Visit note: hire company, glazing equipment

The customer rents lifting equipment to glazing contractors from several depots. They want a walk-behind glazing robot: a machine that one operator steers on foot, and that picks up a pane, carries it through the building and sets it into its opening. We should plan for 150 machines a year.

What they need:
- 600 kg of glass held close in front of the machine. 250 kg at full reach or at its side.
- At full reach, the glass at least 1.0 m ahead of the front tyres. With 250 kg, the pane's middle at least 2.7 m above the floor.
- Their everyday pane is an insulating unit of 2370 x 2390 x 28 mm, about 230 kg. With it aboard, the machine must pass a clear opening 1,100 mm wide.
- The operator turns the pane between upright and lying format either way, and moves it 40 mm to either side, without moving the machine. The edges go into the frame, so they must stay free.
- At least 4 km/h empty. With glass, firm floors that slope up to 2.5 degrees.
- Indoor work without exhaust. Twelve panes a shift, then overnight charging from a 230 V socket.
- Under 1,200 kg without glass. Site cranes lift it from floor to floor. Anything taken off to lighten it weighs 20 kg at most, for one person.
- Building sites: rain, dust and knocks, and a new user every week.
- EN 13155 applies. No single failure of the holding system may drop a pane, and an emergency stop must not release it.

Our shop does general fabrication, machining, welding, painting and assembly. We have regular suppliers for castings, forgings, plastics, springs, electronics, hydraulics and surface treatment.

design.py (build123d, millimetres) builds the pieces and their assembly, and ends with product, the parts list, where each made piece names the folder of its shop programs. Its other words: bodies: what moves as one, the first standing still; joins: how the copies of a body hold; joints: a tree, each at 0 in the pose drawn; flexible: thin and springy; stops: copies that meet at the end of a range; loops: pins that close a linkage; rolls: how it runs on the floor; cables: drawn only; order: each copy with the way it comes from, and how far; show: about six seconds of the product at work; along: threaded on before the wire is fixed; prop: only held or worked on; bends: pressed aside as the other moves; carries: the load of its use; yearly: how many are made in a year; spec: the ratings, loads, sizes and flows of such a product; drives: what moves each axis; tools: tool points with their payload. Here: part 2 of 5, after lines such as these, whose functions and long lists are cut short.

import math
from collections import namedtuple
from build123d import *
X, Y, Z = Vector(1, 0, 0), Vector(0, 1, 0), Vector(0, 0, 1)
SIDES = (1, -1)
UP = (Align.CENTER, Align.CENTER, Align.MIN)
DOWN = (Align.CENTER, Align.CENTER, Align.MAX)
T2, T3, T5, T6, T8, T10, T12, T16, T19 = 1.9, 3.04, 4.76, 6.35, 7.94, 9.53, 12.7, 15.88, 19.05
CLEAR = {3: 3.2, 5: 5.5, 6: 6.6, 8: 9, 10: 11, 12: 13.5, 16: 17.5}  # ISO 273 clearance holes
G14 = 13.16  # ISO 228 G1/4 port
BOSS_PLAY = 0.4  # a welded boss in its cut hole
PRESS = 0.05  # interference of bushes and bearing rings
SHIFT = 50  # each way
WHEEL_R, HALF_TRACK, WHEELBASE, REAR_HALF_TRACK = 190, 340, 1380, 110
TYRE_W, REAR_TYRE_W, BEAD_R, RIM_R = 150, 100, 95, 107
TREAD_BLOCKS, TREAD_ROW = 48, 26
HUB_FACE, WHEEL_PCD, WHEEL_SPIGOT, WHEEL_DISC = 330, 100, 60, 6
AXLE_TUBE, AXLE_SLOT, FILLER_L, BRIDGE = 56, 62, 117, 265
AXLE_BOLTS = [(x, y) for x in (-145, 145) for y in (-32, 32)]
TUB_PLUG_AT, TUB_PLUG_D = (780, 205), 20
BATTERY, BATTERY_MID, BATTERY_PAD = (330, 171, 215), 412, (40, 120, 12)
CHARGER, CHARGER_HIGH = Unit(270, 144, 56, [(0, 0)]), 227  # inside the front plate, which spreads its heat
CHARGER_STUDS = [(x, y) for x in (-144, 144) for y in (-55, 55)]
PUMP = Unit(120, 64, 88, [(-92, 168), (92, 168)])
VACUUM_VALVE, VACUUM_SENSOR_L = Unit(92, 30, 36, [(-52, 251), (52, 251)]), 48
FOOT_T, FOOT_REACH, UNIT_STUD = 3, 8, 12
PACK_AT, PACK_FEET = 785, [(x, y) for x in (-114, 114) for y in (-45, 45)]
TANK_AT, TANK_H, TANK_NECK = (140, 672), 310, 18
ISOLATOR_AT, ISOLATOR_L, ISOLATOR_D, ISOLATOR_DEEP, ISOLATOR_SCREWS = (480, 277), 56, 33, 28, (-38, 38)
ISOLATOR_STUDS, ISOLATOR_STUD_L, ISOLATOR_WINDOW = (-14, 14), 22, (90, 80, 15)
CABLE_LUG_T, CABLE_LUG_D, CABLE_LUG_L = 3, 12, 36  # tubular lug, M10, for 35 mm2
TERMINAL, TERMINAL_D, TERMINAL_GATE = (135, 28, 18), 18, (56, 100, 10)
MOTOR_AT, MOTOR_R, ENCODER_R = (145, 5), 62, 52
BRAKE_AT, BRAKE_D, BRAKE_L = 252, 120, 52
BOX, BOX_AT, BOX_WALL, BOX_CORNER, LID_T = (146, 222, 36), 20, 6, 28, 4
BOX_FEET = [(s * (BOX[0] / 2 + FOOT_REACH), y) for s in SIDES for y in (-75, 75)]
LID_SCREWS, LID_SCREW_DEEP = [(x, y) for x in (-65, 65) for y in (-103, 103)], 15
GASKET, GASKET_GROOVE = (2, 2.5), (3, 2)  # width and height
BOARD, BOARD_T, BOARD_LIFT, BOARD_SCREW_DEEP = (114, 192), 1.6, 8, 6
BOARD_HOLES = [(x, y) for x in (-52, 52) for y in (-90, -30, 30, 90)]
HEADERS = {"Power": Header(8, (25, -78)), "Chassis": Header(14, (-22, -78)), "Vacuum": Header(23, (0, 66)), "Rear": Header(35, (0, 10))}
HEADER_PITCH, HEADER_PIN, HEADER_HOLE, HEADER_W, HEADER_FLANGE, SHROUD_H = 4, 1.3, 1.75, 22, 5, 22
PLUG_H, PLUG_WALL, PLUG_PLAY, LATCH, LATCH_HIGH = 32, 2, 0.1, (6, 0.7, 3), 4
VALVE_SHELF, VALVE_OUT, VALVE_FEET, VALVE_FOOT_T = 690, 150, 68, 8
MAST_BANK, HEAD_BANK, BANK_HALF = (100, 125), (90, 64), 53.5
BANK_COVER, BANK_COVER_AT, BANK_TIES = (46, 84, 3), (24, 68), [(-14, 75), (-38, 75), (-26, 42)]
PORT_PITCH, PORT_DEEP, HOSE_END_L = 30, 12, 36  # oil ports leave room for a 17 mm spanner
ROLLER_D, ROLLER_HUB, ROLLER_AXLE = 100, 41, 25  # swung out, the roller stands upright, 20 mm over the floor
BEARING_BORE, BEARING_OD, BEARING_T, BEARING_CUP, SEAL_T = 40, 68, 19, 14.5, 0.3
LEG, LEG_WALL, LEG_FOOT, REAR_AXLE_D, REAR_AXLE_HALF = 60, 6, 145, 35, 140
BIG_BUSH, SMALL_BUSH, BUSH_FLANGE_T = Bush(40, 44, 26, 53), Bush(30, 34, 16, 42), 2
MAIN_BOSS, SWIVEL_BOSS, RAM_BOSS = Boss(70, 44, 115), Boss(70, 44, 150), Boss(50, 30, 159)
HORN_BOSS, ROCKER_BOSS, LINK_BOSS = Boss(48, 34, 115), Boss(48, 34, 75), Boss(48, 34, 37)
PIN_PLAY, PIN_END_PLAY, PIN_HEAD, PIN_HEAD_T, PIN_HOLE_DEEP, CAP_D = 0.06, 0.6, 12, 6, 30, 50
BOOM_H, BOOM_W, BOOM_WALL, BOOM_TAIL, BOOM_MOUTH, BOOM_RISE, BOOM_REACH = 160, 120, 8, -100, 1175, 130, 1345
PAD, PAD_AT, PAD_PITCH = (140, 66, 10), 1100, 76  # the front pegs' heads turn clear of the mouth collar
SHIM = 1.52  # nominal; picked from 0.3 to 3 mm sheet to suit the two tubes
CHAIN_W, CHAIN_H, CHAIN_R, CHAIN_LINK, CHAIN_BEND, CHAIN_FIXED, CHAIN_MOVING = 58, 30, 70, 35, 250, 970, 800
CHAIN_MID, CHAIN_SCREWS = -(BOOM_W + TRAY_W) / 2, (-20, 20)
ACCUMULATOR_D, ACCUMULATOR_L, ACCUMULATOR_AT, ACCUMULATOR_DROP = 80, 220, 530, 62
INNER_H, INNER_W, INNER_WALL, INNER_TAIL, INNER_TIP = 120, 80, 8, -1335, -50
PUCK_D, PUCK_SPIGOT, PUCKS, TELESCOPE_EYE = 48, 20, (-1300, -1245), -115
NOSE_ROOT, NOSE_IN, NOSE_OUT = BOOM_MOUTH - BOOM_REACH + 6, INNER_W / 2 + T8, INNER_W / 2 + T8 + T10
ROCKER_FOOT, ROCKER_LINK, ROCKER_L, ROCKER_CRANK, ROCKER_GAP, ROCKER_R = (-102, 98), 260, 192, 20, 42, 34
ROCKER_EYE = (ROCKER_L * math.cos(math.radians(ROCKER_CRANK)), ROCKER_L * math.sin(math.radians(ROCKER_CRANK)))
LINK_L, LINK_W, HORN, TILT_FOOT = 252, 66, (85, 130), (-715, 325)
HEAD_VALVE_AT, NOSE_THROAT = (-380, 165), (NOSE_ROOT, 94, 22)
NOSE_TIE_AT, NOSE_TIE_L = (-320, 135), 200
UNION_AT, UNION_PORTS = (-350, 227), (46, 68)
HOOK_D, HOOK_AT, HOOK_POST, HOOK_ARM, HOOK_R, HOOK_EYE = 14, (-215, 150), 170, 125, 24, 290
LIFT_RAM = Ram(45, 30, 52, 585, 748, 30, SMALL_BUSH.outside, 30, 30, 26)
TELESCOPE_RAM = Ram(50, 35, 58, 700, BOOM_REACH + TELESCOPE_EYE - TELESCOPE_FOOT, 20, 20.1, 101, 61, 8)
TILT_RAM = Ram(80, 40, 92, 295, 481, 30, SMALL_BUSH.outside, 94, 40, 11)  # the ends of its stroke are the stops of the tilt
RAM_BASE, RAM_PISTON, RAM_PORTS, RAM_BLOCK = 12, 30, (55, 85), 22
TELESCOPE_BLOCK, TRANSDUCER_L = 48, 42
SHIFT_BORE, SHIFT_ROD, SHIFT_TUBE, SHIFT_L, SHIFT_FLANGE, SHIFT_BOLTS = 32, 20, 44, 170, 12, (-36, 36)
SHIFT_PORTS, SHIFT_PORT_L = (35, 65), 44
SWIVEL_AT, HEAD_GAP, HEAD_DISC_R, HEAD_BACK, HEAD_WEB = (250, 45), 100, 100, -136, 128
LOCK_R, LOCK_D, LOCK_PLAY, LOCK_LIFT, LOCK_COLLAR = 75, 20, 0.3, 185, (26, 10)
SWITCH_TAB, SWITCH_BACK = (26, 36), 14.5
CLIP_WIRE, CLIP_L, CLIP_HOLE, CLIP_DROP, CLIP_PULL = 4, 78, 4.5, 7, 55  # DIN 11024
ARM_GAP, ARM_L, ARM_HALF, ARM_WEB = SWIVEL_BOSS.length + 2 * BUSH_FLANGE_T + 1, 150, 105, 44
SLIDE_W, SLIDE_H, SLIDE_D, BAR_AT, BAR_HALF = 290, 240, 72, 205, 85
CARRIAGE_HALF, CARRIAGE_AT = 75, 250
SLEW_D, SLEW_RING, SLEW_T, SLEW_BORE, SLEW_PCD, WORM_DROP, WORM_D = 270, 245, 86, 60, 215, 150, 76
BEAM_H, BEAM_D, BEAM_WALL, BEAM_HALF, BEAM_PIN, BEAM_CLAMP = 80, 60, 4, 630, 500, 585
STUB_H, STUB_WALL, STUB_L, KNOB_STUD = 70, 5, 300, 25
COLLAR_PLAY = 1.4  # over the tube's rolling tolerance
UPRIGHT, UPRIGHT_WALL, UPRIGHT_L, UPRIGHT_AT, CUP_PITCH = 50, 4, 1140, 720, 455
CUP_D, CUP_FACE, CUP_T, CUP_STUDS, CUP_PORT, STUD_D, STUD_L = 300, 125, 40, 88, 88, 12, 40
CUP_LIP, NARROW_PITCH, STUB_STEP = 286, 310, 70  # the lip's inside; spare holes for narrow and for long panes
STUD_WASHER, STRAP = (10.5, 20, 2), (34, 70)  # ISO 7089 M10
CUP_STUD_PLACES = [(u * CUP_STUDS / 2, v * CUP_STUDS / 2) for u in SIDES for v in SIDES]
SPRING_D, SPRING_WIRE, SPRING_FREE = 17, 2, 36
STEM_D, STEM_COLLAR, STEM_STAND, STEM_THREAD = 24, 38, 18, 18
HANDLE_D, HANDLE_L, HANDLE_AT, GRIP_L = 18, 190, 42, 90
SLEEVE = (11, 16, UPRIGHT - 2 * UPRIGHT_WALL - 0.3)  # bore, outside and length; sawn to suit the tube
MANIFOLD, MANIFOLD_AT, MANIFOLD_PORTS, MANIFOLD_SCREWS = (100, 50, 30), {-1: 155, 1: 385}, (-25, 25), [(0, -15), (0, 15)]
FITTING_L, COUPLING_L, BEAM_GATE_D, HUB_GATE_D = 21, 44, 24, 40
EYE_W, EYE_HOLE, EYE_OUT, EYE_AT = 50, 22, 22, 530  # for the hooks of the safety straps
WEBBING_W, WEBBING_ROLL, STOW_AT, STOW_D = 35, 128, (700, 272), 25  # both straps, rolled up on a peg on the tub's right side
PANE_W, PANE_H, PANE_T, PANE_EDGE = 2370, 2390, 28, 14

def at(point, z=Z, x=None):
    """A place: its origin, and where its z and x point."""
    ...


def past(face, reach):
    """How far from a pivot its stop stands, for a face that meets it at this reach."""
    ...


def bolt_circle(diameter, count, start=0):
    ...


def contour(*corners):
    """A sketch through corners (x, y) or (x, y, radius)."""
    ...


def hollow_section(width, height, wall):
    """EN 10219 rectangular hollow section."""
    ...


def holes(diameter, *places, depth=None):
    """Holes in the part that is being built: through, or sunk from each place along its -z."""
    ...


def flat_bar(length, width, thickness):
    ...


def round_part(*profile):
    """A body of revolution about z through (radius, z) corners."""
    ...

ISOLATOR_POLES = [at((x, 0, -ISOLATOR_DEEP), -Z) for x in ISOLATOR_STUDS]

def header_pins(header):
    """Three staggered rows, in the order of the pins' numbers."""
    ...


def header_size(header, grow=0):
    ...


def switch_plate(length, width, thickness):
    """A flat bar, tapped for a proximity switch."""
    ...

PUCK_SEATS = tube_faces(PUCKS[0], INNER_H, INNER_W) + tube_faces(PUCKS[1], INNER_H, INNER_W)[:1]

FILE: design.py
def make_tail_shim():
    return make_washer(PUCK_SPIGOT + 0.5, PUCK_D, SHIM)


def make_tail_pad():
    with BuildPart() as pad:
        Cylinder(PUCK_D / 2, PAD[2], align=UP)
        Cylinder((PUCK_SPIGOT - 0.3) / 2, INNER_WALL, align=DOWN)
        rims = pad.edges().filter_by(GeomType.CIRCLE).group_by(Axis.Z)
        chamfer(rims[0] + rims[-1], 1)
    return pad.part


def make_inner_boom():
    with BuildPart() as boom:
        with BuildSketch(Plane.YZ.offset(INNER_TAIL)):
            add(hollow_section(INNER_H, INNER_W, INNER_WALL))
        extrude(amount=INNER_TIP - INNER_TAIL)
        holes(TELESCOPE_RAM.pin, (TELESCOPE_EYE, 0))
        holes(PUCK_SPIGOT, *PUCK_SEATS, depth=INNER_WALL)
    return boom.part


def make_nose_plate():
    x, y = TILT_FOOT
    with BuildPart() as plate:
        with BuildSketch():
            add(contour((NOSE_ROOT, -56, 10), (56, -56, 55), (56, 56, 50), (-50, 100, 40), (-120, 225, 70), (x - 36, y + 44, 34), (x - 42, y - 26, 30), (-400, NOSE_THROAT[1], 150), NOSE_THROAT))
        extrude(amount=T10)
        holes(MAIN_BOSS.outside + BOSS_PLAY, (0, 0))
        holes(SMALL_BUSH.bore, ROCKER_FOOT, TILT_FOOT)
        holes(TELESCOPE_RAM.pin, (TELESCOPE_EYE, 0))
        holes(8, *[(HEAD_VALVE_AT[0] + s * VALVE_FEET, HEAD_VALVE_AT[1]) for s in SIDES])
    return plate.part


def make_nose_packer():  # doubles a nose plate's neck and sets it out to clear the tilt cylinder
    back = NOSE_TIE_AT[0] + NOSE_TIE_L / 2 + 6
    with BuildPart() as packer:
        with BuildSketch():
            add(contour((NOSE_ROOT, -52), (INNER_TIP, -52), (INNER_TIP, 88, 40), (-120, 213, 30), (back, 213, 30), (back, NOSE_THROAT[1], 6), NOSE_THROAT))
        extrude(amount=T8)
        holes(SMALL_BUSH.bore + 1, ROCKER_FOOT)
        holes(TELESCOPE_RAM.pin + 2, (TELESCOPE_EYE, 0))
    return packer.part


def make_nose_tie():
    return flat_bar(NOSE_TIE_L, 2 * NOSE_IN, T8)


def make_chain_arm():
    with BuildPart() as arm:
        with BuildSketch():
            add(contour((-50, CHAIN_MID + NOSE_OUT), (14, CHAIN_MID + NOSE_OUT), (14, 34, 6), (-50, 34, 6)))
        extrude(amount=T6)
        holes(5, *[(0, y) for y in CHAIN_SCREWS])
    return arm.part


def make_union_block():  # the boom's vacuum lines meet the wrist's here
    with BuildPart() as block:
        with BuildSketch():
            add(contour((0, -14), (84, -14, 5), (84, 14, 5), (0, 14)))
        extrude(amount=T16)
        holes(G14, *[(x, 0) for x in UNION_PORTS])
    return block.part


def make_pendant_hook():
    top = HOOK_POST + HOOK_R
    with BuildPart() as hook:
        with BuildLine() as path:
            FilletPolyline((0, 0), (0, top), (HOOK_R + HOOK_ARM, top), radius=HOOK_R)
            JernArc((HOOK_R + HOOK_ARM, top), (1, 0), HOOK_R, HOOK_EYE)
        with BuildSketch(Plane.XZ):
            Circle(HOOK_D / 2)
        sweep(path=path.wire())
    return hook.part


def make_rocker_plate():
    with BuildPart() as plate:
        with BuildSketch():
            Polygon((0, 0), (ROCKER_LINK, 0), ROCKER_EYE, align=None)
            offset(amount=ROCKER_R)
        extrude(amount=T12)
        holes(ROCKER_BOSS.outside + BOSS_PLAY, (0, 0))
        holes(SMALL_BUSH.bore, (ROCKER_LINK, 0), ROCKER_EYE)
    return plate.part


def make_tilt_link():
    with BuildPart() as link:
        with BuildSketch():
            with Locations((LINK_L / 2, 0)):
                SlotCenterToCenter(LINK_L, LINK_W)
        extrude(amount=T16)
        holes(LINK_BOSS.outside + BOSS_PLAY, (0, 0), (LINK_L, 0))
    return link.part


# Head

def make_head_cheek():
    low, high = SWIVEL_AT[1] - 72, SWIVEL_AT[1] + 72
    stop = SWIVEL_AT[0] - past(ARM_HALF, BOOM_W / 2 + T12)  # the ear that ends the swivel's swing
    with BuildPart() as cheek:
        with BuildSketch():
            add(contour((-72, -62, 45), (110, low, 60), (165, low, 6), (165, high, 6), (stop, high), (stop, high + 20, 3), (HORN[0] - 6, HORN[1] + 50, 34), (-40, 30, 45)))
        extrude(amount=T12)
        holes(BIG_BUSH.bore, (0, 0))
        holes(SMALL_BUSH.bore, HORN)
    return cheek.part


def make_index_plate():
    with BuildPart() as plate:
        with BuildSketch():
            Circle(HEAD_DISC_R)
            with Locations((HEAD_BACK / 2, 0)):
                Rectangle(-HEAD_BACK, BOOM_W)
        extrude(amount=T16)
        holes(SWIVEL_BOSS.outside + BOSS_PLAY, (0, 0))
        holes(LOCK_D, *bolt_circle(2 * LOCK_R, 8))
    return plate.part


def make_head_web():
    return flat_bar(HEAD_GAP, BOOM_W, T10)


def make_switch_tab():
    return switch_plate(*SWITCH_TAB, T5)


def make_arm_plate():
    with BuildPart() as plate:
        with BuildSketch():
            add(contour((-50, -50, 45), (45, -ARM_HALF, 30), (ARM_L, -ARM_HALF), (ARM_L, ARM_HALF), (-50, ARM_HALF, 40)))
        extrude(amount=T16)
        holes(BIG_BUSH.bore, (0, 0))
        holes(LOCK_D, (0, LOCK_R))
    return plate.part


def make_arm_web():
    return flat_bar(ARM_WEB, ARM_GAP, T10)


def make_slide_back():
    return flat_bar(SLIDE_H, SLIDE_W, T12)


def make_slide_end():
    back = ARM_L + T12 - BAR_AT
    with BuildPart() as plate:
        with BuildSketch():
            add(contour((back, -SLIDE_H / 2), (back + SLIDE_D, -SLIDE_H / 2, 28), (back + SLIDE_D, SLIDE_H / 2, 28), (back, SLIDE_H / 2)))
        extrude(amount=T16)
        holes(SMALL_BUSH.bore, (0, BAR_HALF), (0, -BAR_HALF))
        holes(SHIFT_ROD + 4, (0, 0))
        holes(10, *[(0, y) for y in SHIFT_BOLTS])
    return plate.part


def make_guide_bar(stock=0):
    half = SLIDE_W / 2 - 0.5
    with BuildPart() as bar:
        Cylinder((SMALL_BUSH.bore - PIN_PLAY) / 2 + stock, 2 * half)
        chamfer(bar.edges().filter_by(GeomType.CIRCLE), 1 + stock)
        holes(10, *[at((0, 0, s * half), Z * s) for s in SIDES], depth=PIN_HOLE_DEEP)
    return bar.part


def make_carriage_lug():
    with BuildPart() as lug:
        with BuildSketch():
            add(contour((-32, -BAR_HALF - 32, 30), (CARRIAGE_AT - BAR_AT, -BAR_HALF - 32), (CARRIAGE_AT - BAR_AT, BAR_HALF + 32), (-32, BAR_HALF + 32, 30)))
        extrude(amount=T19)
        holes(SMALL_BUSH.outside, (0, BAR_HALF), (0, -BAR_HALF))
        holes(12, (0, 0))
    return lug.part


def make_carriage_plate():
    with BuildPart() as plate:
        with BuildSketch():
            RectangleRounded(256, 226, 40)
        extrude(amount=T16)
        holes(CLEAR[12], *bolt_circle(SLEW_PCD, 6))
        holes(HUB_GATE_D, (0, 0))
    return plate.part


# Cup frame

def make_hub_plate():
    with BuildPart() as plate:
        Cylinder(SLEW_RING / 2 + 2.5, T12, align=UP)
        holes(CLEAR[12], *bolt_circle(SLEW_PCD, 6))
        holes(HUB_GATE_D, (0, 0))  # the vacuum hoses pass on the axis
    return plate.part


def make_crossbeam():
    with BuildPart() as beam:
        with BuildSketch():
            add(hollow_section(BEAM_D, BEAM_H, BEAM_WALL))
        extrude(amount=BEAM_HALF, both=True)
        holes(LOCK_D, *[at((0, 0, s * BEAM_PIN), Y) for s in SIDES])
        holes(CLEAR[10], *[at((0, BEAM_H / 2, s * BEAM_CLAMP), Y) for s in SIDES], depth=BEAM_WALL)
        holes(8, *[at((x, BEAM_H / 2, z), Y) for z in MANIFOLD_AT.values() for _, x in MANIFOLD_SCREWS], depth=BEAM_WALL)
        holes(BEAM_GATE_D, at((0, 0, 0), X))  # hose way
    return beam.part


def make_beam_collar():
    with BuildPart() as collar:
        with BuildSketch():
            RectangleRounded(BEAM_D + 24, BEAM_H + 24, 10)
            RectangleRounded(BEAM_D + COLLAR_PLAY, BEAM_H + COLLAR_PLAY, 2 * BEAM_WALL, mode=Mode.SUBTRACT)
        extrude(amount=T8)
    return collar.part


def make_upright():
    with BuildPart() as upright:
        with BuildSketch():
            add(hollow_section(UPRIGHT, UPRIGHT, UPRIGHT_WALL))
        extrude(amount=UPRIGHT_L / 2, both=True)
        holes(STEM_D, *[at((0, 0, z), X) for z in (-CUP_PITCH, -NARROW_PITCH, 0, NARROW_PITCH, CUP_PITCH)])
        holes(CLEAR[10], at((0, 0, CUP_PITCH + HANDLE_AT), X))
    return upright.part


def make_upright_stub():
    with BuildPart() as stub:
        with BuildSketch():
            add(hollow_section(UPRIGHT, STUB_H, STUB_WALL))
        extrude(amount=STUB_L)
        holes(LOCK_D + 0.5, *[at((0, 0, UPRIGHT_AT - UPRIGHT / 2 - BEAM_PIN + z), Y) for z in (0, STUB_STEP)])
    return stub.part


def make_upright_gusset():
    with BuildPart() as gusset:
        with BuildSketch():
            Polygon((8, 0), (56, 0), (56, 10), (10, 110), (0, 110), (0, 8), align=None)
            add(contour((10, 11, 4), (44, 11, 4), (10, 85, 4)), mode=Mode.SUBTRACT)
        extrude(amount=T6)
    return gusset.part


def make_upright_strap():  # doubles the tube opposite the stub
    return flat_bar(*STRAP, T8)


def make_strap_eye():  # a safety strap runs from an upright's lower eye round the pane to its upper eye
    with BuildPart() as eye:
        with BuildSketch():
            add(contour((-EYE_W / 2, 0), (EYE_W / 2, 0), *[(s * EYE_W / 2, 2 * EYE_OUT, EYE_OUT) for s in SIDES]))
        extrude(amount=T8)
        holes(EYE_HOLE, (0, EYE_OUT))
    return eye.part


def make_strap_peg():  # welded into the tub from inside
    with BuildPart() as peg:
        with Locations((0, 0, 2 * WEBBING_W)):
            Cylinder(STOW_D / 2, 2 * WEBBING_W + T5 + 6, align=DOWN)
        chamfer(peg.edges().filter_by(GeomType.CIRCLE), 1)
        holes(10, (0, 0, 2 * WEBBING_W), depth=PIN_HOLE_DEEP)
    return peg.part


def make_safety_strap():  # rolled up, with its ratchet and hooks inside
    return make_washer(STOW_D, WEBBING_ROLL, WEBBING_W)


def make_cup_stem():
    shank, neck = (STEM_D - 0.2) / 2, 1 - UPRIGHT
    return round_part((0, neck - STEM_THREAD), (4, neck - STEM_THREAD), (5, neck - STEM_THREAD + 1), (5, neck - 3), (4, neck - 3), (4, neck), (shank - 1, neck), (shank, neck + 1), (shank, 0),
                      (STEM_COLLAR / 2, 0), (STEM_COLLAR / 2, STEM_STAND), (STEM_D / 2, STEM_STAND), (STEM_D / 2, STEM_STAND + 11), (STEM_D / 2 - 1, STEM_STAND + 12), (0, STEM_STAND + 12))


def make_cup_carrier():
    with BuildPart() as carrier:
        with BuildSketch():
            RectangleRounded(CUP_STUDS + 32, CUP_STUDS + 32, 16)
        extrude(amount=T10)
        holes(STEM_D + BOSS_PLAY, (0, 0))
        holes(STUD_D + 0.6, *CUP_STUD_PLACES)
    return carrier.part


def make_cup_spring():
    with BuildPart() as spring:
        Cylinder(SPRING_D / 2, STUD_L - T10, align=UP)
        holes(SPRING_D - 2 * SPRING_WIRE, (0, 0))
    return spring.part


def make_guide_handle():
    tip = -UPRIGHT - 16
    return round_part((0, tip), (4, tip), (5, tip + 1), (5, 0), (HANDLE_D / 2, 0), (HANDLE_D / 2, HANDLE_L - 1), (HANDLE_D / 2 - 1, HANDLE_L), (0, HANDLE_L))


MANIFOLD_MOUTHS = [*[at((s * MANIFOLD[0] / 2, 0, MANIFOLD[2] / 2), X * s) for s in (-1, 1)], *[at((x, 0, MANIFOLD[2])) for x in MANIFOLD_PORTS],
                   *[at((MANIFOLD_PORTS[1], s * MANIFOLD[1] / 2, MANIFOLD[2] / 2), Y * s) for s in SIDES]]


def make_handle_sleeve():  # lets the handle's nut clamp through solid steel
    return make_washer(*SLEEVE)


def make_manifold_pad():
    with BuildPart() as pad:
        Box(60, MANIFOLD[1], T8, align=UP)
        holes(6, *MANIFOLD_SCREWS)
    return pad.part


def make_vacuum_manifold():
    with BuildPart() as block:
        Box(*MANIFOLD, align=UP)
        holes(8, MANIFOLD_MOUTHS[0], MANIFOLD_MOUTHS[4])
        holes(G14, *MANIFOLD_MOUTHS, depth=13)
        holes(CLEAR[6], *MANIFOLD_SCREWS)
    return block.part


# Standard parts

HEX_FLATS = {5: 8, 6: 10, 8: 13, 10: 16, 12: 18}
KEY_FLATS = {3: 2.5, 5: 4, 6: 5, 8: 6, 10: 8, 12: 10}


def hexagon(flats, start, height, mode=Mode.ADD):
    """A hexagon along z in the part that is being built."""
    with BuildSketch(Plane.XY.offset(start)) as shape:
        RegularPolygon(flats / 2, 6, major_radius=False)
    extrude(shape.sketch, amount=height, mode=mode)


def make_hex_bolt(d, length):  # ISO 4017
    with BuildPart() as bolt:
        Cylinder(d / 2, length, align=DOWN)
        hexagon(HEX_FLATS[d], 0, {8: 5.3, 10: 6.4, 12: 7.5}[d])
    return bolt.part


def make_cap_screw(d, length):  # ISO 4762
    with BuildPart() as screw:
        Cylinder(d / 2, length, align=DOWN)
        Cylinder({3: 5.5, 5: 8.5, 6: 10, 8: 13, 10: 16, 12: 18}[d] / 2, d, align=UP)
        hexagon(KEY_FLATS[d], d, -0.55 * d, Mode.SUBTRACT)
    return screw.part


def make_button_screw(d, length):  # ISO 7380
    head, high, key = {5: (9.5, 2.75, 3), 6: (10.5, 3.3, 4), 8: (14, 4.4, 5)}[d]
    with BuildPart() as screw:
        Cylinder(head / 2, high, align=UP)
        fillet(screw.edges().sort_by(Axis.Z)[-1], 0.8 * high)
        Cylinder(d / 2, length, align=DOWN)
        hexagon(key, high, -0.6 * high, Mode.SUBTRACT)
    return screw.part


def make_shoulder_screw(shoulder, thread, thread_l, head, head_h):  # ISO 7379
    with BuildPart() as screw:
        Cylinder(thread / 2, thread_l, align=DOWN)
        Cylinder(shoulder / 2, STUD_L, align=UP)
        with Locations((0, 0, STUD_L)):
            Cylinder(head / 2, head_h, align=UP)
        hexagon(shoulder / 2, STUD_L + head_h, -0.6 * head_h, Mode.SUBTRACT)
    return screw.part


def make_nut(d, flats, height, collar=0):
    with BuildPart() as nut:
        hexagon(flats, 0, height)
        Cylinder(flats / 2 - 0.5, height + collar, align=UP)
        holes(d, (0, 0))
    return nut.part


def make_washer(bore, outside, thickness):
    with BuildPart() as washer:
        Cylinder(outside / 2, thickness, align=UP)
        holes(bore, (0, 0))
    return washer.part


def make_weld_stud():  # ISO 13918 PT M5 x 12
    return round_part((0, 0), (3.25, 0), (3.25, 1), (2.5, 1), (2.5, 12), (0, 12))


def make_bush(size):
    tip, back = BUSH_FLANGE_T - size.length, (size.outside + PRESS) / 2
    return round_part((size.bore / 2, tip), (back - 0.4, tip), (back, tip + 1), (back, 0), (size.flange / 2, 0),
                      (size.flange / 2, BUSH_FLANGE_T), (size.bore / 2, BUSH_FLANGE_T, 1.8))


def make_bearing_cup():
    return round_part((28.3, 0), (BEARING_OD / 2, 0, 1), (BEARING_OD / 2, BEARING_CUP), (31.9, BEARING_CUP))


def make_bearing_cone():  # the rollers are one ring
    return round_part((BEARING_BORE / 2, 0), (28.25, 0), (31.85, BEARING_CUP), (27, BEARING_T), (BEARING_BORE / 2, BEARING_T, 1))


def make_bearing_nut():
    with BuildPart() as nut:
        add(round_part((20, 0), (25, 0), (29, 3), (29, 9), (20, 9)))
        with PolarLocations(29, 4):
            Box(5, 6, 20, mode=Mode.SUBTRACT)
    return nut.part


def make_star_knob(size, thread, stud=0):  # DIN 6336
    with BuildPart() as knob:
        with BuildSketch(Plane.XY.offset(size / 3)) as star:
            Circle(size / 2)
            with PolarLocations(0.56 * size, 7):
                Circle(0.15 * size, mode=Mode.SUBTRACT)
            fillet(star.vertices(), 0.06 * size)
        extrude(amount=0.3 * size)
        Cylinder(9, size / 3, align=UP)
        if stud:
            Cylinder(thread / 2, stud, align=DOWN)
        else:
            holes(thread, at((0, 0, 0), -Z), depth=18)
    return knob.part


def make_ball_knob():  # DIN 319
    with BuildPart() as knob:
        with Locations((0, 0, 13)):
            Sphere(16)
        split(bisect_by=Plane.XY)
        Cylinder(4, 12, align=DOWN)
    return knob.part


def make_swivel_clip():  # DIN 11024
    grip, eye, bend, y = (LOCK_D + CLIP_WIRE) / 2 - 0.3, 2.4 * CLIP_WIRE, 2 * CLIP_WIRE, 3.2 * CLIP_WIRE
    x = math.sqrt((grip + bend) ** 2 - y**2)
    back = -x - math.sqrt((bend + eye) ** 2 - (y - eye) ** 2)
    f, g = eye / (eye + bend), grip / (grip + bend)
    tip = CLIP_L + back - eye - CLIP_WIRE / 2
    with BuildPart() as clip:
        with BuildLine() as wire:
            run = Line((tip, 0), (back, 0))
            for end in ((back + f * (-x - back), eye + f * (y - eye)), (-g * x, g * y), (g * x, g * y), (x + 0.77 * bend, y - 0.64 * bend)):
                run = TangentArc(run @ 1, end, tangent=run % 1)
        with BuildSketch(Plane((tip, 0, 0), z_dir=-X)):
            Circle(CLIP_WIRE / 2)
        sweep(path=wire.line)
    return clip.part


def make_eye_bolt():  # M16; its ring turns into the line of the sling, and is drawn fixed
    with BuildPart() as bolt:
        add(round_part((0, -27), (8, -27), (8, 0), (17.5, 0), (17.5, 5), (4, 12), (0, 12)))
        with Locations(at((0, 0, 32), Y)):
            Torus(24.5, 7)
    return bolt.part


def make_tube_plug():
    inside = UPRIGHT - 2 * UPRIGHT_WALL + PRESS  # its ribs are drawn pressed flat
    with BuildPart() as plug:
        with BuildSketch():
            RectangleRounded(UPRIGHT, UPRIGHT, 2 * UPRIGHT_WALL)
        extrude(amount=5)
        fillet(plug.edges().group_by(Axis.Z)[-1], 2)
        with BuildSketch():
            add(hollow_section(inside, inside, UPRIGHT_WALL / 2))
        extrude(amount=-15)
    return plug.part


def make_handle_grip():
    bore = HANDLE_D / 2 - 0.3
    return round_part((bore, -GRIP_L), (16, -GRIP_L), (16, 5 - GRIP_L), (13, 8 - GRIP_L), (14, 4, 4), (0, 4), (0, 0), (bore, 0))


def make_grommet(width, height, radius, wall):
    """Lines an opening in a wall that lies below z = 0."""
    lip = min(width / 10, 4)
    with BuildPart() as grommet:
        for grow, start, length, mode in ((0, -wall, wall, Mode.ADD), (lip, 0, 2, Mode.ADD), (lip, -wall - 2, 2, Mode.ADD), (-1.5, -wall - 2, wall + 4, Mode.SUBTRACT)):
            with BuildSketch(Plane.XY.offset(start)):
                if radius:
                    RectangleRounded(width + 2 * grow, height + 2 * grow, radius + grow)
                else:
                    Circle(width / 2 + grow)
            extrude(amount=length, mode=mode)
    return grommet.part


def make_round_grommet(hole, wall):
    return make_grommet(hole, hole, None, wall)


def make_tub_plug():
    neck = TUB_PLUG_D / 2
    return round_part((0, 0), (neck - 2, 0), (neck - 2, -T5 - 3), (neck - 0.5, -T5 - 3), (neck + 0.6, -T5), (neck, -T5), (neck, 0), (neck + 3, 0), (neck + 3, 3, 2), (0, 3))


def make_hose_fitting():
    with BuildPart() as fitting:
        Cylinder(6.9, FITTING_L, align=UP)
        hexagon(16, 0, 5.5)
        Cylinder(G14 / 2, 7, align=DOWN)
        holes(6, (0, 0))
        holes(8.2, (0, 0, FITTING_L), depth=16)
    return fitting.part


def make_cup_coupling():  # shuts its port when a cup is taken off
    with BuildPart() as coupling:
        add(round_part((0, -7), (G14 / 2, -7), (G14 / 2, 0), (7.5, 0), (7.5, 12), (9, 12), (9, 28), (6.5, 28), (6.5, COUPLING_L), (0, COUPLING_L)))
        hexagon(17, 0, 8)
        holes(5, (0, 0))
        holes(8.2, (0, 0, COUPLING_L), depth=12)
    return coupling.part


def make_hose_end():
    with BuildPart() as end:
        add(round_part((0, -10), (G14 / 2, -10), (G14 / 2, 0), (6, 0), (6, 12), (8, 12, 1), (8, HOSE_END_L), (0, HOSE_END_L)))
        hexagon(17, 0, 9)
        holes(5, (0, 0))
        holes(12.2, (0, 0, HOSE_END_L), depth=20)
    return end.part


def make_port_plug():  # DIN 908
    with BuildPart() as plug:
        Cylinder(9, 3, align=UP)
        Cylinder(G14 / 2, 8, align=DOWN)
        hexagon(6, 3, -6, Mode.SUBTRACT)
    return plug.part


GAUGE_FACE = at((0, -12, 38), -Y)


def make_gauge_case():
    with BuildPart() as case:
        Cylinder(G14 / 2, 9, align=DOWN)
        Box(14, 14, 16, align=UP)
        with Locations(GAUGE_FACE * Pos(0, 0, 5)):
            Cylinder(24.5, 27, align=DOWN)
            Cylinder(22, 5, align=DOWN, mode=Mode.SUBTRACT)
        with Locations(GAUGE_FACE):
            Cylinder(2, 2, align=UP)
        with Locations(GAUGE_FACE * Rot(0, 0, 140) * Pos(6, 0, 1.5)):
            Box(22, 1.5, 0.5, align=UP)  # pointer
    return case.part


def make_gauge_dial():
    with BuildPart() as dial:
        with BuildSketch(Plane(GAUGE_FACE)):
            Circle(21.9)
            Circle(2.1, mode=Mode.SUBTRACT)
            with PolarLocations(18, 11, -45, 270, endpoint=True):
                Rectangle(4, 0.8, mode=Mode.SUBTRACT)
        extrude(amount=0.5)
    return dial.part


# Wheels

def make_drive_tyre():
    half = [(BEAD_R, 58), (RIM_R, 58), (125, TYRE_W / 2, 20), (172, TYRE_W / 2, 16), (182, 25, 60)]
    with BuildPart() as tyre:
        add(round_part(*half, *[(c[0], -c[1], *c[2:]) for c in reversed(half)]))
        for row in range(-2, 3):
            with BuildSketch(Plane.XY.offset(row * TREAD_ROW)):
                with PolarLocations(WHEEL_R - 10, TREAD_BLOCKS, row % 2 * 180 / TREAD_BLOCKS):
                    Rectangle(26, 17)
                Circle(WHEEL_R - 1.5 * row * row, mode=Mode.INTERSECT)
            extrude(amount=TREAD_ROW / 2 - 2.5, both=True)
    return tyre.part


def rim_band(half):
    return round_part((BEAD_R, -half), (RIM_R, -half), (RIM_R, -half - 4), (BEAD_R - 4, -half - 4, 5), (BEAD_R - 10, 0), (BEAD_R - 4, half + 4, 5), (RIM_R, half + 4), (RIM_R, half), (BEAD_R, half))


def make_drive_rim():
    seat = HUB_FACE - HALF_TRACK
    with BuildPart() as rim:
        add(rim_band(58))
        add(round_part((WHEEL_SPIGOT / 2, seat), (70, seat), (BEAD_R - 4, seat + 26), (BEAD_R - 8, seat + 30), (67, seat + WHEEL_DISC), (WHEEL_SPIGOT / 2, seat + WHEEL_DISC)))
        holes(CLEAR[12], *bolt_circle(WHEEL_PCD, 5))
    return rim.part


def make_rear_tyre():
    half = [(BEAD_R, 38), (RIM_R, 38), (122, REAR_TYRE_W / 2, 20), (WHEEL_R, REAR_TYRE_W / 2, 26)]
    with BuildPart() as tyre:
        add(round_part(*half, *[(c[0], -c[1], *c[2:]) for c in reversed(half)]))
        with BuildSketch(Plane.XZ):
            with Locations(*[(WHEEL_R, z) for z in (-18, 0, 18)]):
                Rectangle(10, 5)
        revolve(axis=Axis.Z, mode=Mode.SUBTRACT)
    return tyre.part


def make_rear_rim():
    with BuildPart() as rim:
        add(rim_band(38))
        add(round_part((27.05, -40), (42, -40), (42, 8), (60, 8), (BEAD_R - 6, -6), (BEAD_R - 6, 0), (61, 13), (42, 13), (42, 28), (27.05, 28)))
    return rim.part


def make_rear_wheel_bearing():  # both inner rings and their spacers
    inner, outer = LEG / 2 - REAR_HALF_TRACK, REAR_AXLE_HALF - REAR_HALF_TRACK
    return round_part((REAR_AXLE_D / 2, inner), (22, inner), (22, -44), (30, -44), (30, -40.1), (27, -40.1), (27, 28.1), (30, 28.1), (30, outer), (REAR_AXLE_D / 2, outer))


def make_stabiliser_roller():
    bore, near, far = ROLLER_AXLE / 2 + 0.15, 0.5, ROLLER_HUB - 0.5
    return round_part((bore, near), (22, near), (22, near + 8), (38, near + 8), (38, near), (ROLLER_D / 2, near, 5),
                      (ROLLER_D / 2, far, 5), (38, far), (38, far - 8), (22, far - 8), (22, far), (bore, far))


# Drive, hydraulics and vacuum

def make_transaxle():
    with BuildPart() as axle:
        Cylinder(AXLE_TUBE / 2, 2 * (HUB_FACE - 22), rotation=(0, 90, 0))
        with BuildSketch(Plane.YZ.offset(30)):
            SlotCenterPoint((MOTOR_AT[0] / 2, MOTOR_AT[1] / 2), MOTOR_AT, 132)  # gear case
        extrude(amount=80)
        with Locations(at((30, *MOTOR_AT), X)):
            Cylinder(MOTOR_R, 120, align=DOWN)  # motor
            Cylinder(ENCODER_R, 155, align=DOWN)  # encoder and terminal box
        with Locations(*[at((s * BRAKE_AT, 0, 0), X * s) for s in SIDES]):
            Cylinder(BRAKE_D / 2, BRAKE_L, align=UP)  # a brake on each half shaft
        with Locations(*[(s * AXLE_BOLTS[-1][0], 0, BRIDGE - WHEEL_R) for s in SIDES]):
            Box(50, 96, BRIDGE - WHEEL_R + 32, align=DOWN)
        holes(12, *[(x, y, BRIDGE - WHEEL_R) for x, y in AXLE_BOLTS], depth=26)
        with Locations(*[at((s * HUB_FACE, 0, 0), X * s) for s in SIDES]):
            add(round_part((0, -200.1), (20, -200.1), (20, -189.9), (15.05, -189.9), (15.05, 0), (0, 0)), mode=Mode.SUBTRACT)
    return axle.part


def make_half_shaft():
    with BuildPart() as shaft:
        add(round_part((0, -200), (19, -200), (19, -190), (15, -190), (15, -18), (64, -18), (64, 0), (WHEEL_SPIGOT / 2 - 0.1, 0), (WHEEL_SPIGOT / 2 - 0.1, 22, 6), (0, 22)))
        holes(12, *bolt_circle(WHEEL_PCD, 5))
    return shaft.part


def ram_neck(ram):
    return ram.pin / 2 + 16


def ram_eye(ram, width, way):
    with BuildPart() as eye:
        Cylinder(round(ram.seat) / 2 + 11, width)
        with Locations((way * ram_neck(ram) / 2, 0)):
            Box(ram_neck(ram), ram.pin + 6, min(width, 30) - 2)
        holes(ram.seat, (0, 0))
    return eye.part


def make_barrel(ram):
    neck = ram_neck(ram)
    front = ram.closed - neck - ram.bare
    with BuildPart() as barrel:
        with Locations(at((neck, 0, 0), X)):
            Cylinder(ram.tube / 2, front - neck, align=UP)
        chamfer(barrel.edges().filter_by(GeomType.CIRCLE), 2)
        holes(ram.bore, at((neck + RAM_BASE, 0, 0), -X), depth=ram.stroke + RAM_PISTON)
        holes(ram.rod + 0.1, at((neck + RAM_BASE, 0, 0), -X), depth=ram.closed)
        add(ram_eye(ram, ram.foot_w, 1))
    return barrel.part


def holding_valve(ram, width):
    """The block of the load-holding valve, on the barrel that is being built."""
    with Locations((sum(RAM_PORTS) / 2, ram.tube / 2 + RAM_BLOCK)):
        Box(2 * PORT_PITCH, 32, width, align=(Align.CENTER, Align.MAX, Align.CENTER))
    holes(ram.bore, at((ram_neck(ram) + RAM_BASE, 0, 0), -X), depth=ram.stroke + RAM_PISTON)


GAUGE_PORTS = {s: at((sum(RAM_PORTS) / 2, LIFT_RAM.tube / 2 + 10, s * 16), Z * s) for s in SIDES}
TILT_PORTS = [at((sum(RAM_PORTS) / 2 + PORT_PITCH, TILT_RAM.tube / 2 + 12, s * PORT_PITCH / 2), X) for s in SIDES]
SHIFT_MOUTHS = [at((-SHIFT_PORT_L, 0, z), -X) for z in SHIFT_PORTS[::-1]]
SLEW_PORTS = [at((-WORM_DROP, 255 - 20 * s, -6), -Z) for s in SIDES]
HEAD_PORTS = {"rotation": [at((BANK_HALF, -20, 22 + z), X) for z in (0, PORT_PITCH)], "shift": [at((BANK_HALF, 20, 22 + z), X) for z in (0, PORT_PITCH)],
              "tilt": [at((-x, -HEAD_BANK[0] / 2, 22), -Y) for x in (0, PORT_PITCH)], "supply": [at((-BANK_HALF, -y, z), -X) for y, z in ((PORT_PITCH, 23), (0, 37))]}
HEAD_MOUTHS = [mouth for pair in HEAD_PORTS.values() for mouth in pair]
BANK_FRONT = at((-BANK_HALF, 0, 0), -X, -Y)
RELIEF_SEATS, RELIEF_FLATS, RELIEF_L = [at((36, HEAD_BANK[0] / 2, z), Y) for z in (22, 48)], 17, 15


def make_lift_barrel():
    with BuildPart() as barrel:
        add(make_barrel(LIFT_RAM))
        holding_valve(LIFT_RAM, 32)
        holes(G14, *GAUGE_PORTS.values(), depth=PORT_DEEP)  # on the piston's side of the valve
    return barrel.part

def make_tilt_barrel():
    with BuildPart() as barrel:
        add(make_barrel(TILT_RAM))
        holding_valve(TILT_RAM, PORT_PITCH + 22)
        holes(G14, *TILT_PORTS, depth=PORT_DEEP)
    return barrel.part


def make_telescope_barrel():  # its foot holds the valves and the stroke sensor, with the ports at the boom's tail
    with BuildPart() as barrel:
        add(make_barrel(TELESCOPE_RAM))
        with Locations(at((-TELESCOPE_BLOCK, 0, 0), X)):
            Box(62, 62, TELESCOPE_BLOCK + ram_neck(TELESCOPE_RAM) + 4, align=UP)
        holes(TELESCOPE_RAM.seat, (0, 0))
    return barrel.part


def make_eye_bush(ram):  # ISO 3547
    with BuildPart() as bush:
        Cylinder(ram.seat / 2, ram.eye_w)
        holes(ram.pin, (0, 0))
    return bush.part


def make_rod(ram):
    """From the pin of its eye."""
    tail = ram_neck(ram) + RAM_BASE - ram.closed
    with BuildPart() as rod:
        with Locations(at((tail, 0, 0), X)):
            Cylinder(ram.bore / 2 - 0.05, RAM_PISTON, align=UP)
            Cylinder(ram.rod / 2, 2 - ram_neck(ram) - tail, align=UP)
        add(ram_eye(ram, ram.eye_w, -1))
    return rod.part


def make_shift_barrel():
    with BuildPart() as barrel:
        Cylinder(SHIFT_TUBE / 2, SHIFT_L, align=UP)
        chamfer(barrel.edges().sort_by(Axis.Z)[-1], 3)
        with BuildSketch():
            SlotOverall(98, 50, rotation=90)
        extrude(amount=SHIFT_FLANGE)
        with Locations(at((0, 0, sum(SHIFT_PORTS) / 2), -X)):
            Box(28, 60, SHIFT_PORT_L, align=UP)  # load-holding valve with both ports
        holes(CLEAR[10], *[(0, y) for y in SHIFT_BOLTS])
        holes(SHIFT_BORE, at((0, 0, 25), -Z), depth=2 * SHIFT + RAM_PISTON)
        holes(SHIFT_ROD + 0.1, (0, 0, 25), depth=25)
        holes(G14, *SHIFT_MOUTHS, depth=PORT_DEEP)
    return barrel.part


def make_shift_rod():
    piston = SLIDE_W / 2 - CARRIAGE_HALF + 25 + SHIFT
    return round_part((0, -18), (6, -18), (6, 0), (SHIFT_ROD / 2, 0), (SHIFT_ROD / 2, piston), (SHIFT_BORE / 2 - 0.05, piston), (SHIFT_BORE / 2 - 0.05, piston + RAM_PISTON), (0, piston + RAM_PISTON))


def slew_wheel(play):
    """The worm wheel with its race and output flange."""
    return round_part((SLEW_BORE / 2, 28 - play), (115 + play, 28 - play), (115 + play, 54 + play), (95 + play, 54 + play), (95 + play, 64 - play),
                      (SLEW_RING / 2 + play, 64 - play), (SLEW_RING / 2 + play, SLEW_T), (SLEW_BORE / 2, SLEW_T))


def make_slew_housing():
    with BuildPart() as housing:
        Cylinder(SLEW_D / 2, 70, align=UP)
        fillet(housing.edges().filter_by(GeomType.CIRCLE), 5)
        with Locations(at((-WORM_DROP, 0, 41), Y)):  # encoder, worm case, flange and oil motor
            add(round_part((0, -150), (20, -150, 3), (20, -115), (WORM_D / 2, -115, 8), (WORM_D / 2, 125), (46, 125), (46, 145), (WORM_D / 2, 145), (WORM_D / 2, 200), (45, 200), (45, 310, 14), (0, 310)))
        with Locations(*SLEW_PORTS):
            Cylinder(13, PORT_DEEP, align=DOWN)
        holes(G14, *SLEW_PORTS, depth=PORT_DEEP)
        add(slew_wheel(0.1), mode=Mode.SUBTRACT)
        holes(SLEW_BORE + 2, (0, 0))
        holes(12, *[at((x, y, 0), -Z) for x, y in bolt_circle(SLEW_PCD, 6)], depth=22)
    return housing.part


def make_slew_ring():
    with BuildPart() as wheel:
        add(slew_wheel(0))
        holes(12, *[(x, y, SLEW_T) for x, y in bolt_circle(SLEW_PCD, 6)], depth=20)
    return wheel.part


def make_accumulator():
    return round_part((0, -24), (11, -24), (11, 0), (20, 0), (20, 8), (ACCUMULATOR_D / 2, 20, 12), (ACCUMULATOR_D / 2, ACCUMULATOR_L, 6),
                      (30, ACCUMULATOR_L), (30, ACCUMULATOR_L - 3), (0, ACCUMULATOR_L - 3))  # the end cap lies sunk in the barrel


def make_valve_bank(width, height):
    """Three solenoid sections on a foot plate."""
    with BuildPart() as bank:
        with BuildSketch():
            RectangleRounded(2 * VALVE_FEET + 22, width, 6)
        extrude(amount=VALVE_FOOT_T)
        with GridLocations(36, 0, 3, 1):
            Box(35, width, height, align=UP)
            with Locations(*[(0, s * width / 4, height) for s in SIDES]):
                Cylinder(15, 36, align=UP)  # coils
                Cylinder(7, 46, align=UP)
        holes(CLEAR[8], *[(s * VALVE_FEET, 0) for s in SIDES])
    return bank.part


def make_mast_valve_bank():
    with BuildPart() as bank:
        add(make_valve_bank(*MAST_BANK))
        with Locations(at((BANK_HALF, 30, 95), X)):
            Cylinder(15, 36, align=UP)  # coil of the dump valve
        with BuildSketch(Plane(BANK_FRONT * Pos(*BANK_COVER_AT))):
            RectangleRounded(*BANK_COVER[:2], 3)
        extrude(amount=BANK_COVER[2])  # cover of the drivers
        with Locations(BANK_FRONT * Pos(*BANK_COVER_AT, BANK_COVER[2])), GridLocations(BANK_COVER[0] - 10, BANK_COVER[1] - 10, 2, 2):
            add(make_cap_screw(3, 6))
        with Locations(*[BANK_FRONT * Pos(*spot) for spot in BANK_TIES]):
            add(make_cap_screw(8, 16))  # heads of the tie bolts
    return bank.part


def make_head_valve_bank():
    with BuildPart() as bank:
        add(make_valve_bank(*HEAD_BANK))
        with BuildSketch(*[Plane(seat) for seat in RELIEF_SEATS]):
            RegularPolygon(RELIEF_FLATS / 2, 6, major_radius=False)
        extrude(amount=RELIEF_L)  # the rotation's two cross-port relief cartridges
        holes(G14, *HEAD_MOUTHS, depth=PORT_DEEP)
    return bank.part


def make_power_pack():
    with BuildPart() as pack:
        Box(196, 170, 230, align=UP)  # oil tank
        fillet(pack.edges().filter_by(Axis.Z), 25)
        Box(252, 120, VALVE_FOOT_T, align=UP)
        with Locations((0, -20, 230)):
            Box(130, 120, 50, align=UP)  # pump block with relief valve
            Cylinder(57, 240, align=UP)  # motor
        with Locations((-75, -20, 330)):
            Box(44, 50, 60)  # start relay
        with Locations((70, 60, 230)):
            Cylinder(16, 25, align=UP)  # filler
        holes(CLEAR[8], *PACK_FEET)
    return pack.part


def make_vacuum_tank():
    return round_part((0, -8), (4, -8), (4, 0), (32, 0, 10), (32, 270, 14), (TANK_NECK, 270), (TANK_NECK, TANK_H, 3), (0, TANK_H))


def make_suction_cup_plate():
    with BuildPart() as plate:
        add(round_part((0, 0), (105, 0, 10), (124, 8), (124, 20), (0, 20)))
        holes(10, *[at(spot, -Z) for spot in CUP_STUD_PLACES], depth=16)
        holes(G14, (CUP_PORT, 0))
    return plate.part


def make_suction_cup_seal():
    with BuildPart() as seal:
        add(round_part((0, 20), (124, 20), (124, 6), (138, 6, 5), (140, 22, 4), (CUP_D / 2, 30, 4), (CUP_D / 2, CUP_T), (CUP_LIP / 2, CUP_T), (130, CUP_T - 5), (0, CUP_T - 5)))
        with BuildSketch(Plane.XY.offset(CUP_T)):  # grip ribs and the channels across them
            for radius in (112, 72, 48, 24):
                Circle(radius)
                Circle(radius - 10, mode=Mode.SUBTRACT)
            with PolarLocations(60, 6):
                Rectangle(120, 6, mode=Mode.SUBTRACT)
        extrude(amount=-5)
        holes(8, (CUP_PORT, 0))
    return seal.part


def make_pane():
    return flat_bar(PANE_H - 2 * PANE_EDGE, PANE_W - 2 * PANE_EDGE, PANE_T)


def make_pane_edge():
    with BuildPart() as edge:
        with BuildSketch():
            Rectangle(PANE_H, PANE_W)
            Rectangle(PANE_H - 2 * PANE_EDGE, PANE_W - 2 * PANE_EDGE, mode=Mode.SUBTRACT)
        extrude(amount=PANE_T)
    return edge.part


# Electrics

def ring(radius, depth, width):
    return round_part(*[(radius + u * depth / 2, v * width / 2) for u, v in ((-1, -1), (1, -1), (1, 1), (-1, 1))])


def chain_run(length, width, open_length):
    """A straight run of energy chain along x, open on top at its end bracket."""
    with BuildPart() as run:
        with BuildSketch(Plane.YZ):
            with Locations((0, CHAIN_H / 2)):
                Rectangle(width, CHAIN_H)
                Rectangle(width - 2 * FOOT_T, CHAIN_H - 2 * FOOT_T, mode=Mode.SUBTRACT)
        extrude(amount=length)
        with Locations(*[(x, 0, CHAIN_H) for x in range(CHAIN_LINK, length - CHAIN_LINK, CHAIN_LINK)]):
            Box(14, width, 16, mode=Mode.SUBTRACT)
        with Locations((length, 0, FOOT_T)):
            Box(2 * open_length, width - 2 * FOOT_T, CHAIN_H, align=UP, mode=Mode.SUBTRACT)
        holes(CLEAR[5], *[(length - 10, y) for y in CHAIN_SCREWS])
    return run.part


# The chain is one linked length of 1480 mm. Over the telescope's stroke its bend rolls 350 mm, and 370 mm stay in the tray.
def make_chain_lower_run():
    return chain_run(CHAIN_FIXED - CHAIN_BEND, CHAIN_W + 2 * FOOT_T + 2, CHAIN_FIXED)


def make_chain_upper_run():
    radius = CHAIN_R - FOOT_T / 2 - 0.5
    with BuildPart() as chain:
        with Locations(at((0, 0, CHAIN_H / 2 - radius), Y)):
            add(ring(radius, CHAIN_H, CHAIN_W))
            add(ring(radius, CHAIN_H - 2 * FOOT_T, CHAIN_W - 2 * FOOT_T), mode=Mode.SUBTRACT)
            with PolarLocations(radius + CHAIN_H / 2, 12, 15):
                Box(16, 14, CHAIN_W, mode=Mode.SUBTRACT)
        split(bisect_by=Plane.YZ, keep=Keep.BOTTOM)
        add(chain_run(CHAIN_MOVING - CHAIN_BEND, CHAIN_W, 22))
    return chain.part


def make_battery():
    with BuildPart() as battery:
        Box(*BATTERY, align=UP)
        fillet(battery.edges().filter_by(Axis.Z), 8)
        with Locations(*[(s * TERMINAL[0], BATTERY[1] / 2 - TERMINAL[1], BATTERY[2]) for s in SIDES]):
            Cylinder(TERMINAL_D / 2, TERMINAL[2], align=UP)
    return battery.part


def make_terminal_cover():  # from the top of the post; the leads leave toward -y
    bore = TERMINAL_D / 2 - 0.2
    with BuildPart() as cover:
        add(round_part((bore, -TERMINAL[2]), (15, -TERMINAL[2]), (15, 14, 2), (0, 14), (0, 11.5), (13, 11.5), (13, -1), (bore, -1)))
        with Locations((0, -15, -1)):
            Box(22, 30, 12.5, align=UP, mode=Mode.SUBTRACT)
    return cover.part


def make_battery_isolator():
    with BuildPart() as switch:
        with BuildSketch():
            SlotOverall(2 * ISOLATOR_SCREWS[1] + 16, ISOLATOR_D + 9)
        extrude(amount=FOOT_T)
        with BuildSketch():
            SlotOverall(ISOLATOR_L, ISOLATOR_D)
        extrude(amount=-ISOLATOR_DEEP)
        with Locations(*ISOLATOR_POLES):
            Cylinder(5, ISOLATOR_STUD_L, align=UP)
        Cylinder(ISOLATOR_D / 2, 14, align=UP)
        with Locations((0, 0, 14)):
            Box(10, 44, 16, align=UP)
        holes(CLEAR[5], *[(x, 0) for x in ISOLATOR_SCREWS])
    return switch.part


def make_cable_lug():  # the lead leaves toward +y
    with BuildPart() as lug:
        add(make_washer(*STUD_WASHER[:2], CABLE_LUG_T))
        with Locations((0, 14)):
            Box(CABLE_LUG_D, 14, CABLE_LUG_T, align=UP)
        with Locations(at((0, CABLE_LUG_L, CABLE_LUG_D / 2 + 0.5), Y)):
            Cylinder(CABLE_LUG_D / 2, 20, align=DOWN)
    return lug.part


def make_isolator_boot():  # from the foot of the studs
    skirt, wall = 10, 2
    with BuildPart() as boot:
        for grow, length, mode in ((2 * wall, ISOLATOR_STUD_L + 2 * wall, Mode.ADD), (-0.4, ISOLATOR_STUD_L + wall, Mode.SUBTRACT)):
            with BuildSketch(Plane.XY.offset(-skirt)):
                SlotOverall(ISOLATOR_L + grow, ISOLATOR_D + grow)
            extrude(amount=skirt + length, mode=mode)
        with Locations(*[(x, ISOLATOR_D / 2) for x in ISOLATOR_STUDS]):
            Box(CABLE_LUG_D + 1, ISOLATOR_D / 2, CABLE_LUG_D + 1, align=UP, mode=Mode.SUBTRACT)
    return boot.part


def footed(unit):
    """The foot strip that two screws hold on the shelf."""
    with BuildPart() as foot:
        Box(30, unit.width + 4 * FOOT_REACH, FOOT_T, align=UP)
        holes(CLEAR[5], *[(0, s * (unit.width / 2 + FOOT_REACH)) for s in SIDES])
    return foot.part


def fins(unit, top, count):
    """Grooves across the case that is being built."""
    with Locations((0, 0, top)), GridLocations(12, 0, count, 1):
        Box(6, unit.width, 16, mode=Mode.SUBTRACT)


def make_charger():
    with BuildPart() as case:
        Box(CHARGER.length, CHARGER.width, CHARGER.height, align=UP)
        fillet(case.edges().filter_by(Axis.Z), 6)
        fins(CHARGER, CHARGER.height, 21)
        Box(2 * (CHARGER_STUDS[-1][0] + FOOT_REACH), 2 * (CHARGER_STUDS[-1][1] + FOOT_REACH), FOOT_T, align=UP)
        holes(CLEAR[5], *CHARGER_STUDS)
        holes(7, *[at(spot, -Z) for spot in CHARGER_STUDS], depth=1.2)
    return case.part


def make_studded_unit(unit, grooves=0):  # without the covers of its studs
    with BuildPart() as case:
        Box(unit.length, unit.width, unit.height - UNIT_STUD, align=UP)
        fillet(case.edges().filter_by(Axis.Z), 5)
        if grooves:
            fins(unit, unit.height - UNIT_STUD, grooves)
        with Locations(*unit.studs):
            Cylinder(UNIT_STUD / 2, unit.height, align=UP)
        add(footed(unit))
    return case.part


def make_vacuum_pump():
    with BuildPart() as pump:
        add(footed(PUMP))
        Box(30, 40, 12, align=UP)
        with Locations(at((0, 0, 36), X)):
            Cylinder(28, PUMP.length)
        with Locations((PUMP.length / 2 - 21, 0, 6)):
            Box(44, PUMP.width, PUMP.height - 6, align=UP)
    return pump.part


def make_sealed_unit(unit):
    with BuildPart() as case:
        Box(unit.length, unit.width, unit.height, align=UP)
        fillet(case.edges().filter_by(Axis.Z), 5)
        add(footed(unit))
    return case.part


VALVE_MOUTHS = [Pos(k * PORT_PITCH, 0, VACUUM_VALVE.height) for k in (1, 0, -1)]  # tank, cups, and the gauge port on the cups' side


def make_vacuum_valve():
    with BuildPart() as valve:
        add(make_sealed_unit(VACUUM_VALVE))
        holes(G14, *VALVE_MOUTHS, depth=PORT_DEEP)
    return valve.part


def make_vacuum_sensor():
    with BuildPart() as sensor:
        add(round_part((0, -10), (G14 / 2, -10), (G14 / 2, 0), (9, 0), (9, 12), (11, 12), (11, 38), (6, 38), (6, VACUUM_SENSOR_L), (0, VACUUM_SENSOR_L)))
        hexagon(19, 0, 9)
    return sensor.part


def gasket_line(width):
    """A ring along the middle of the box's rim."""
    with BuildSketch() as line:
        for grow, mode in ((width, Mode.ADD), (-width, Mode.SUBTRACT)):
            RectangleRounded(BOX[0] - BOX_WALL + grow, BOX[1] - BOX_WALL + grow, BOX_CORNER + (BOX_WALL + grow) / 2, mode=mode)
    return line.sketch


def make_control_box():
    with BuildPart() as box:
        Box(*BOX, align=UP)
        fillet(box.edges().filter_by(Axis.Z), BOX_WALL)
        with BuildSketch(Plane.XY.offset(FOOT_T)):
            RectangleRounded(BOX[0] - 2 * BOX_WALL, BOX[1] - 2 * BOX_WALL, BOX_CORNER)
        extrude(amount=BOX[2], mode=Mode.SUBTRACT)
        with BuildSketch(Plane.XY.offset(BOX[2])):
            add(gasket_line(GASKET_GROOVE[0]))
        extrude(amount=-GASKET_GROOVE[1], mode=Mode.SUBTRACT)
        with Locations(*BOX_FEET):
            Box(2 * FOOT_REACH, 20, FOOT_T, align=UP)
        with Locations(*BOARD_HOLES):
            Cylinder(3.5, BOARD_LIFT, align=UP)
        with Locations(at((BOX[0] / 2, 0, BOX[2] / 2), X)):
            Cylinder(8, 6, align=UP)  # membrane breather
        holes(CLEAR[5], *BOX_FEET)
        holes(3, *[(x, y, BOARD_LIFT) for x, y in BOARD_HOLES], depth=BOARD_SCREW_DEEP)
        holes(5, *[(x, y, BOX[2]) for x, y in LID_SCREWS], depth=LID_SCREW_DEEP)
    return box.part


def make_box_gasket():
    with BuildPart() as gasket:
        extrude(gasket_line(GASKET[0]), amount=GASKET[1])
    return gasket.part


def make_box_lid():
    with BuildPart() as lid:
        with BuildSketch():
            RectangleRounded(*BOX[:2], BOX_WALL)
            for header in HEADERS.values():
                with Locations(header.place):
                    RectangleRounded(*header_size(header, 1), 5, mode=Mode.SUBTRACT)
        extrude(amount=LID_T)
        holes(CLEAR[5], *LID_SCREWS)
    return lid.part


def make_header(header):  # from the top of the board; the seal on its flange is drawn squeezed under the lid
    flange = BOX[2] - BOARD_LIFT - BOARD_T
    with BuildPart() as part:
        for grow, start, length, mode in ((0, 0, flange + SHROUD_H, Mode.ADD), (HEADER_FLANGE, flange, -6, Mode.ADD), (-PLUG_WALL, flange, SHROUD_H, Mode.SUBTRACT)):
            with BuildSketch(Plane.XY.offset(start)):
                RectangleRounded(*header_size(header, grow), 4 + grow)
            extrude(amount=length, mode=mode)
        with Locations((0, (HEADER_W + LATCH[1]) / 2, flange + LID_T + LATCH_HIGH)):
            barb = Box(*LATCH, align=UP)
        chamfer(barb.edges().group_by(Axis.Z)[-1].sort_by(Axis.Y)[-1], LATCH[1] - PLUG_PLAY)
        with Locations(*header_pins(header)):
            Cylinder(HEADER_PIN / 2, BOARD_T + 2, align=DOWN)
    return part.part


def make_plug(header):  # from the top of the lid; its contacts are left out
    deep = SHROUD_H - LID_T
    with BuildPart() as plug:
        for grow, length, mode in ((PLUG_WALL, PLUG_H, Mode.ADD), (PLUG_PLAY, deep, Mode.SUBTRACT)):
            with BuildSketch():
                RectangleRounded(*header_size(header, grow), 4 + grow)
            extrude(amount=length, mode=mode)
        with Locations((0, HEADER_W / 2, LATCH_HIGH)):
            Box(LATCH[0] + 1, 2 * PLUG_WALL, LATCH[2] + 1, align=UP, mode=Mode.SUBTRACT)
        with Locations(*[(s * (LATCH[0] + 1), HEADER_W / 2) for s in SIDES]):
            Box(1, 2 * PLUG_WALL, deep, align=UP, mode=Mode.SUBTRACT)  # free the latch arm
    return plug.part


def make_overload_sensor():  # reads the oil pressure under a lift piston
    with BuildPart() as sensor:
        add(round_part((0, -10), (G14 / 2, -10), (G14 / 2, 0), (9, 0), (9, 30), (6, 30), (6, TRANSDUCER_L), (0, TRANSDUCER_L)))
        hexagon(19, 0, 9)
    return sensor.part
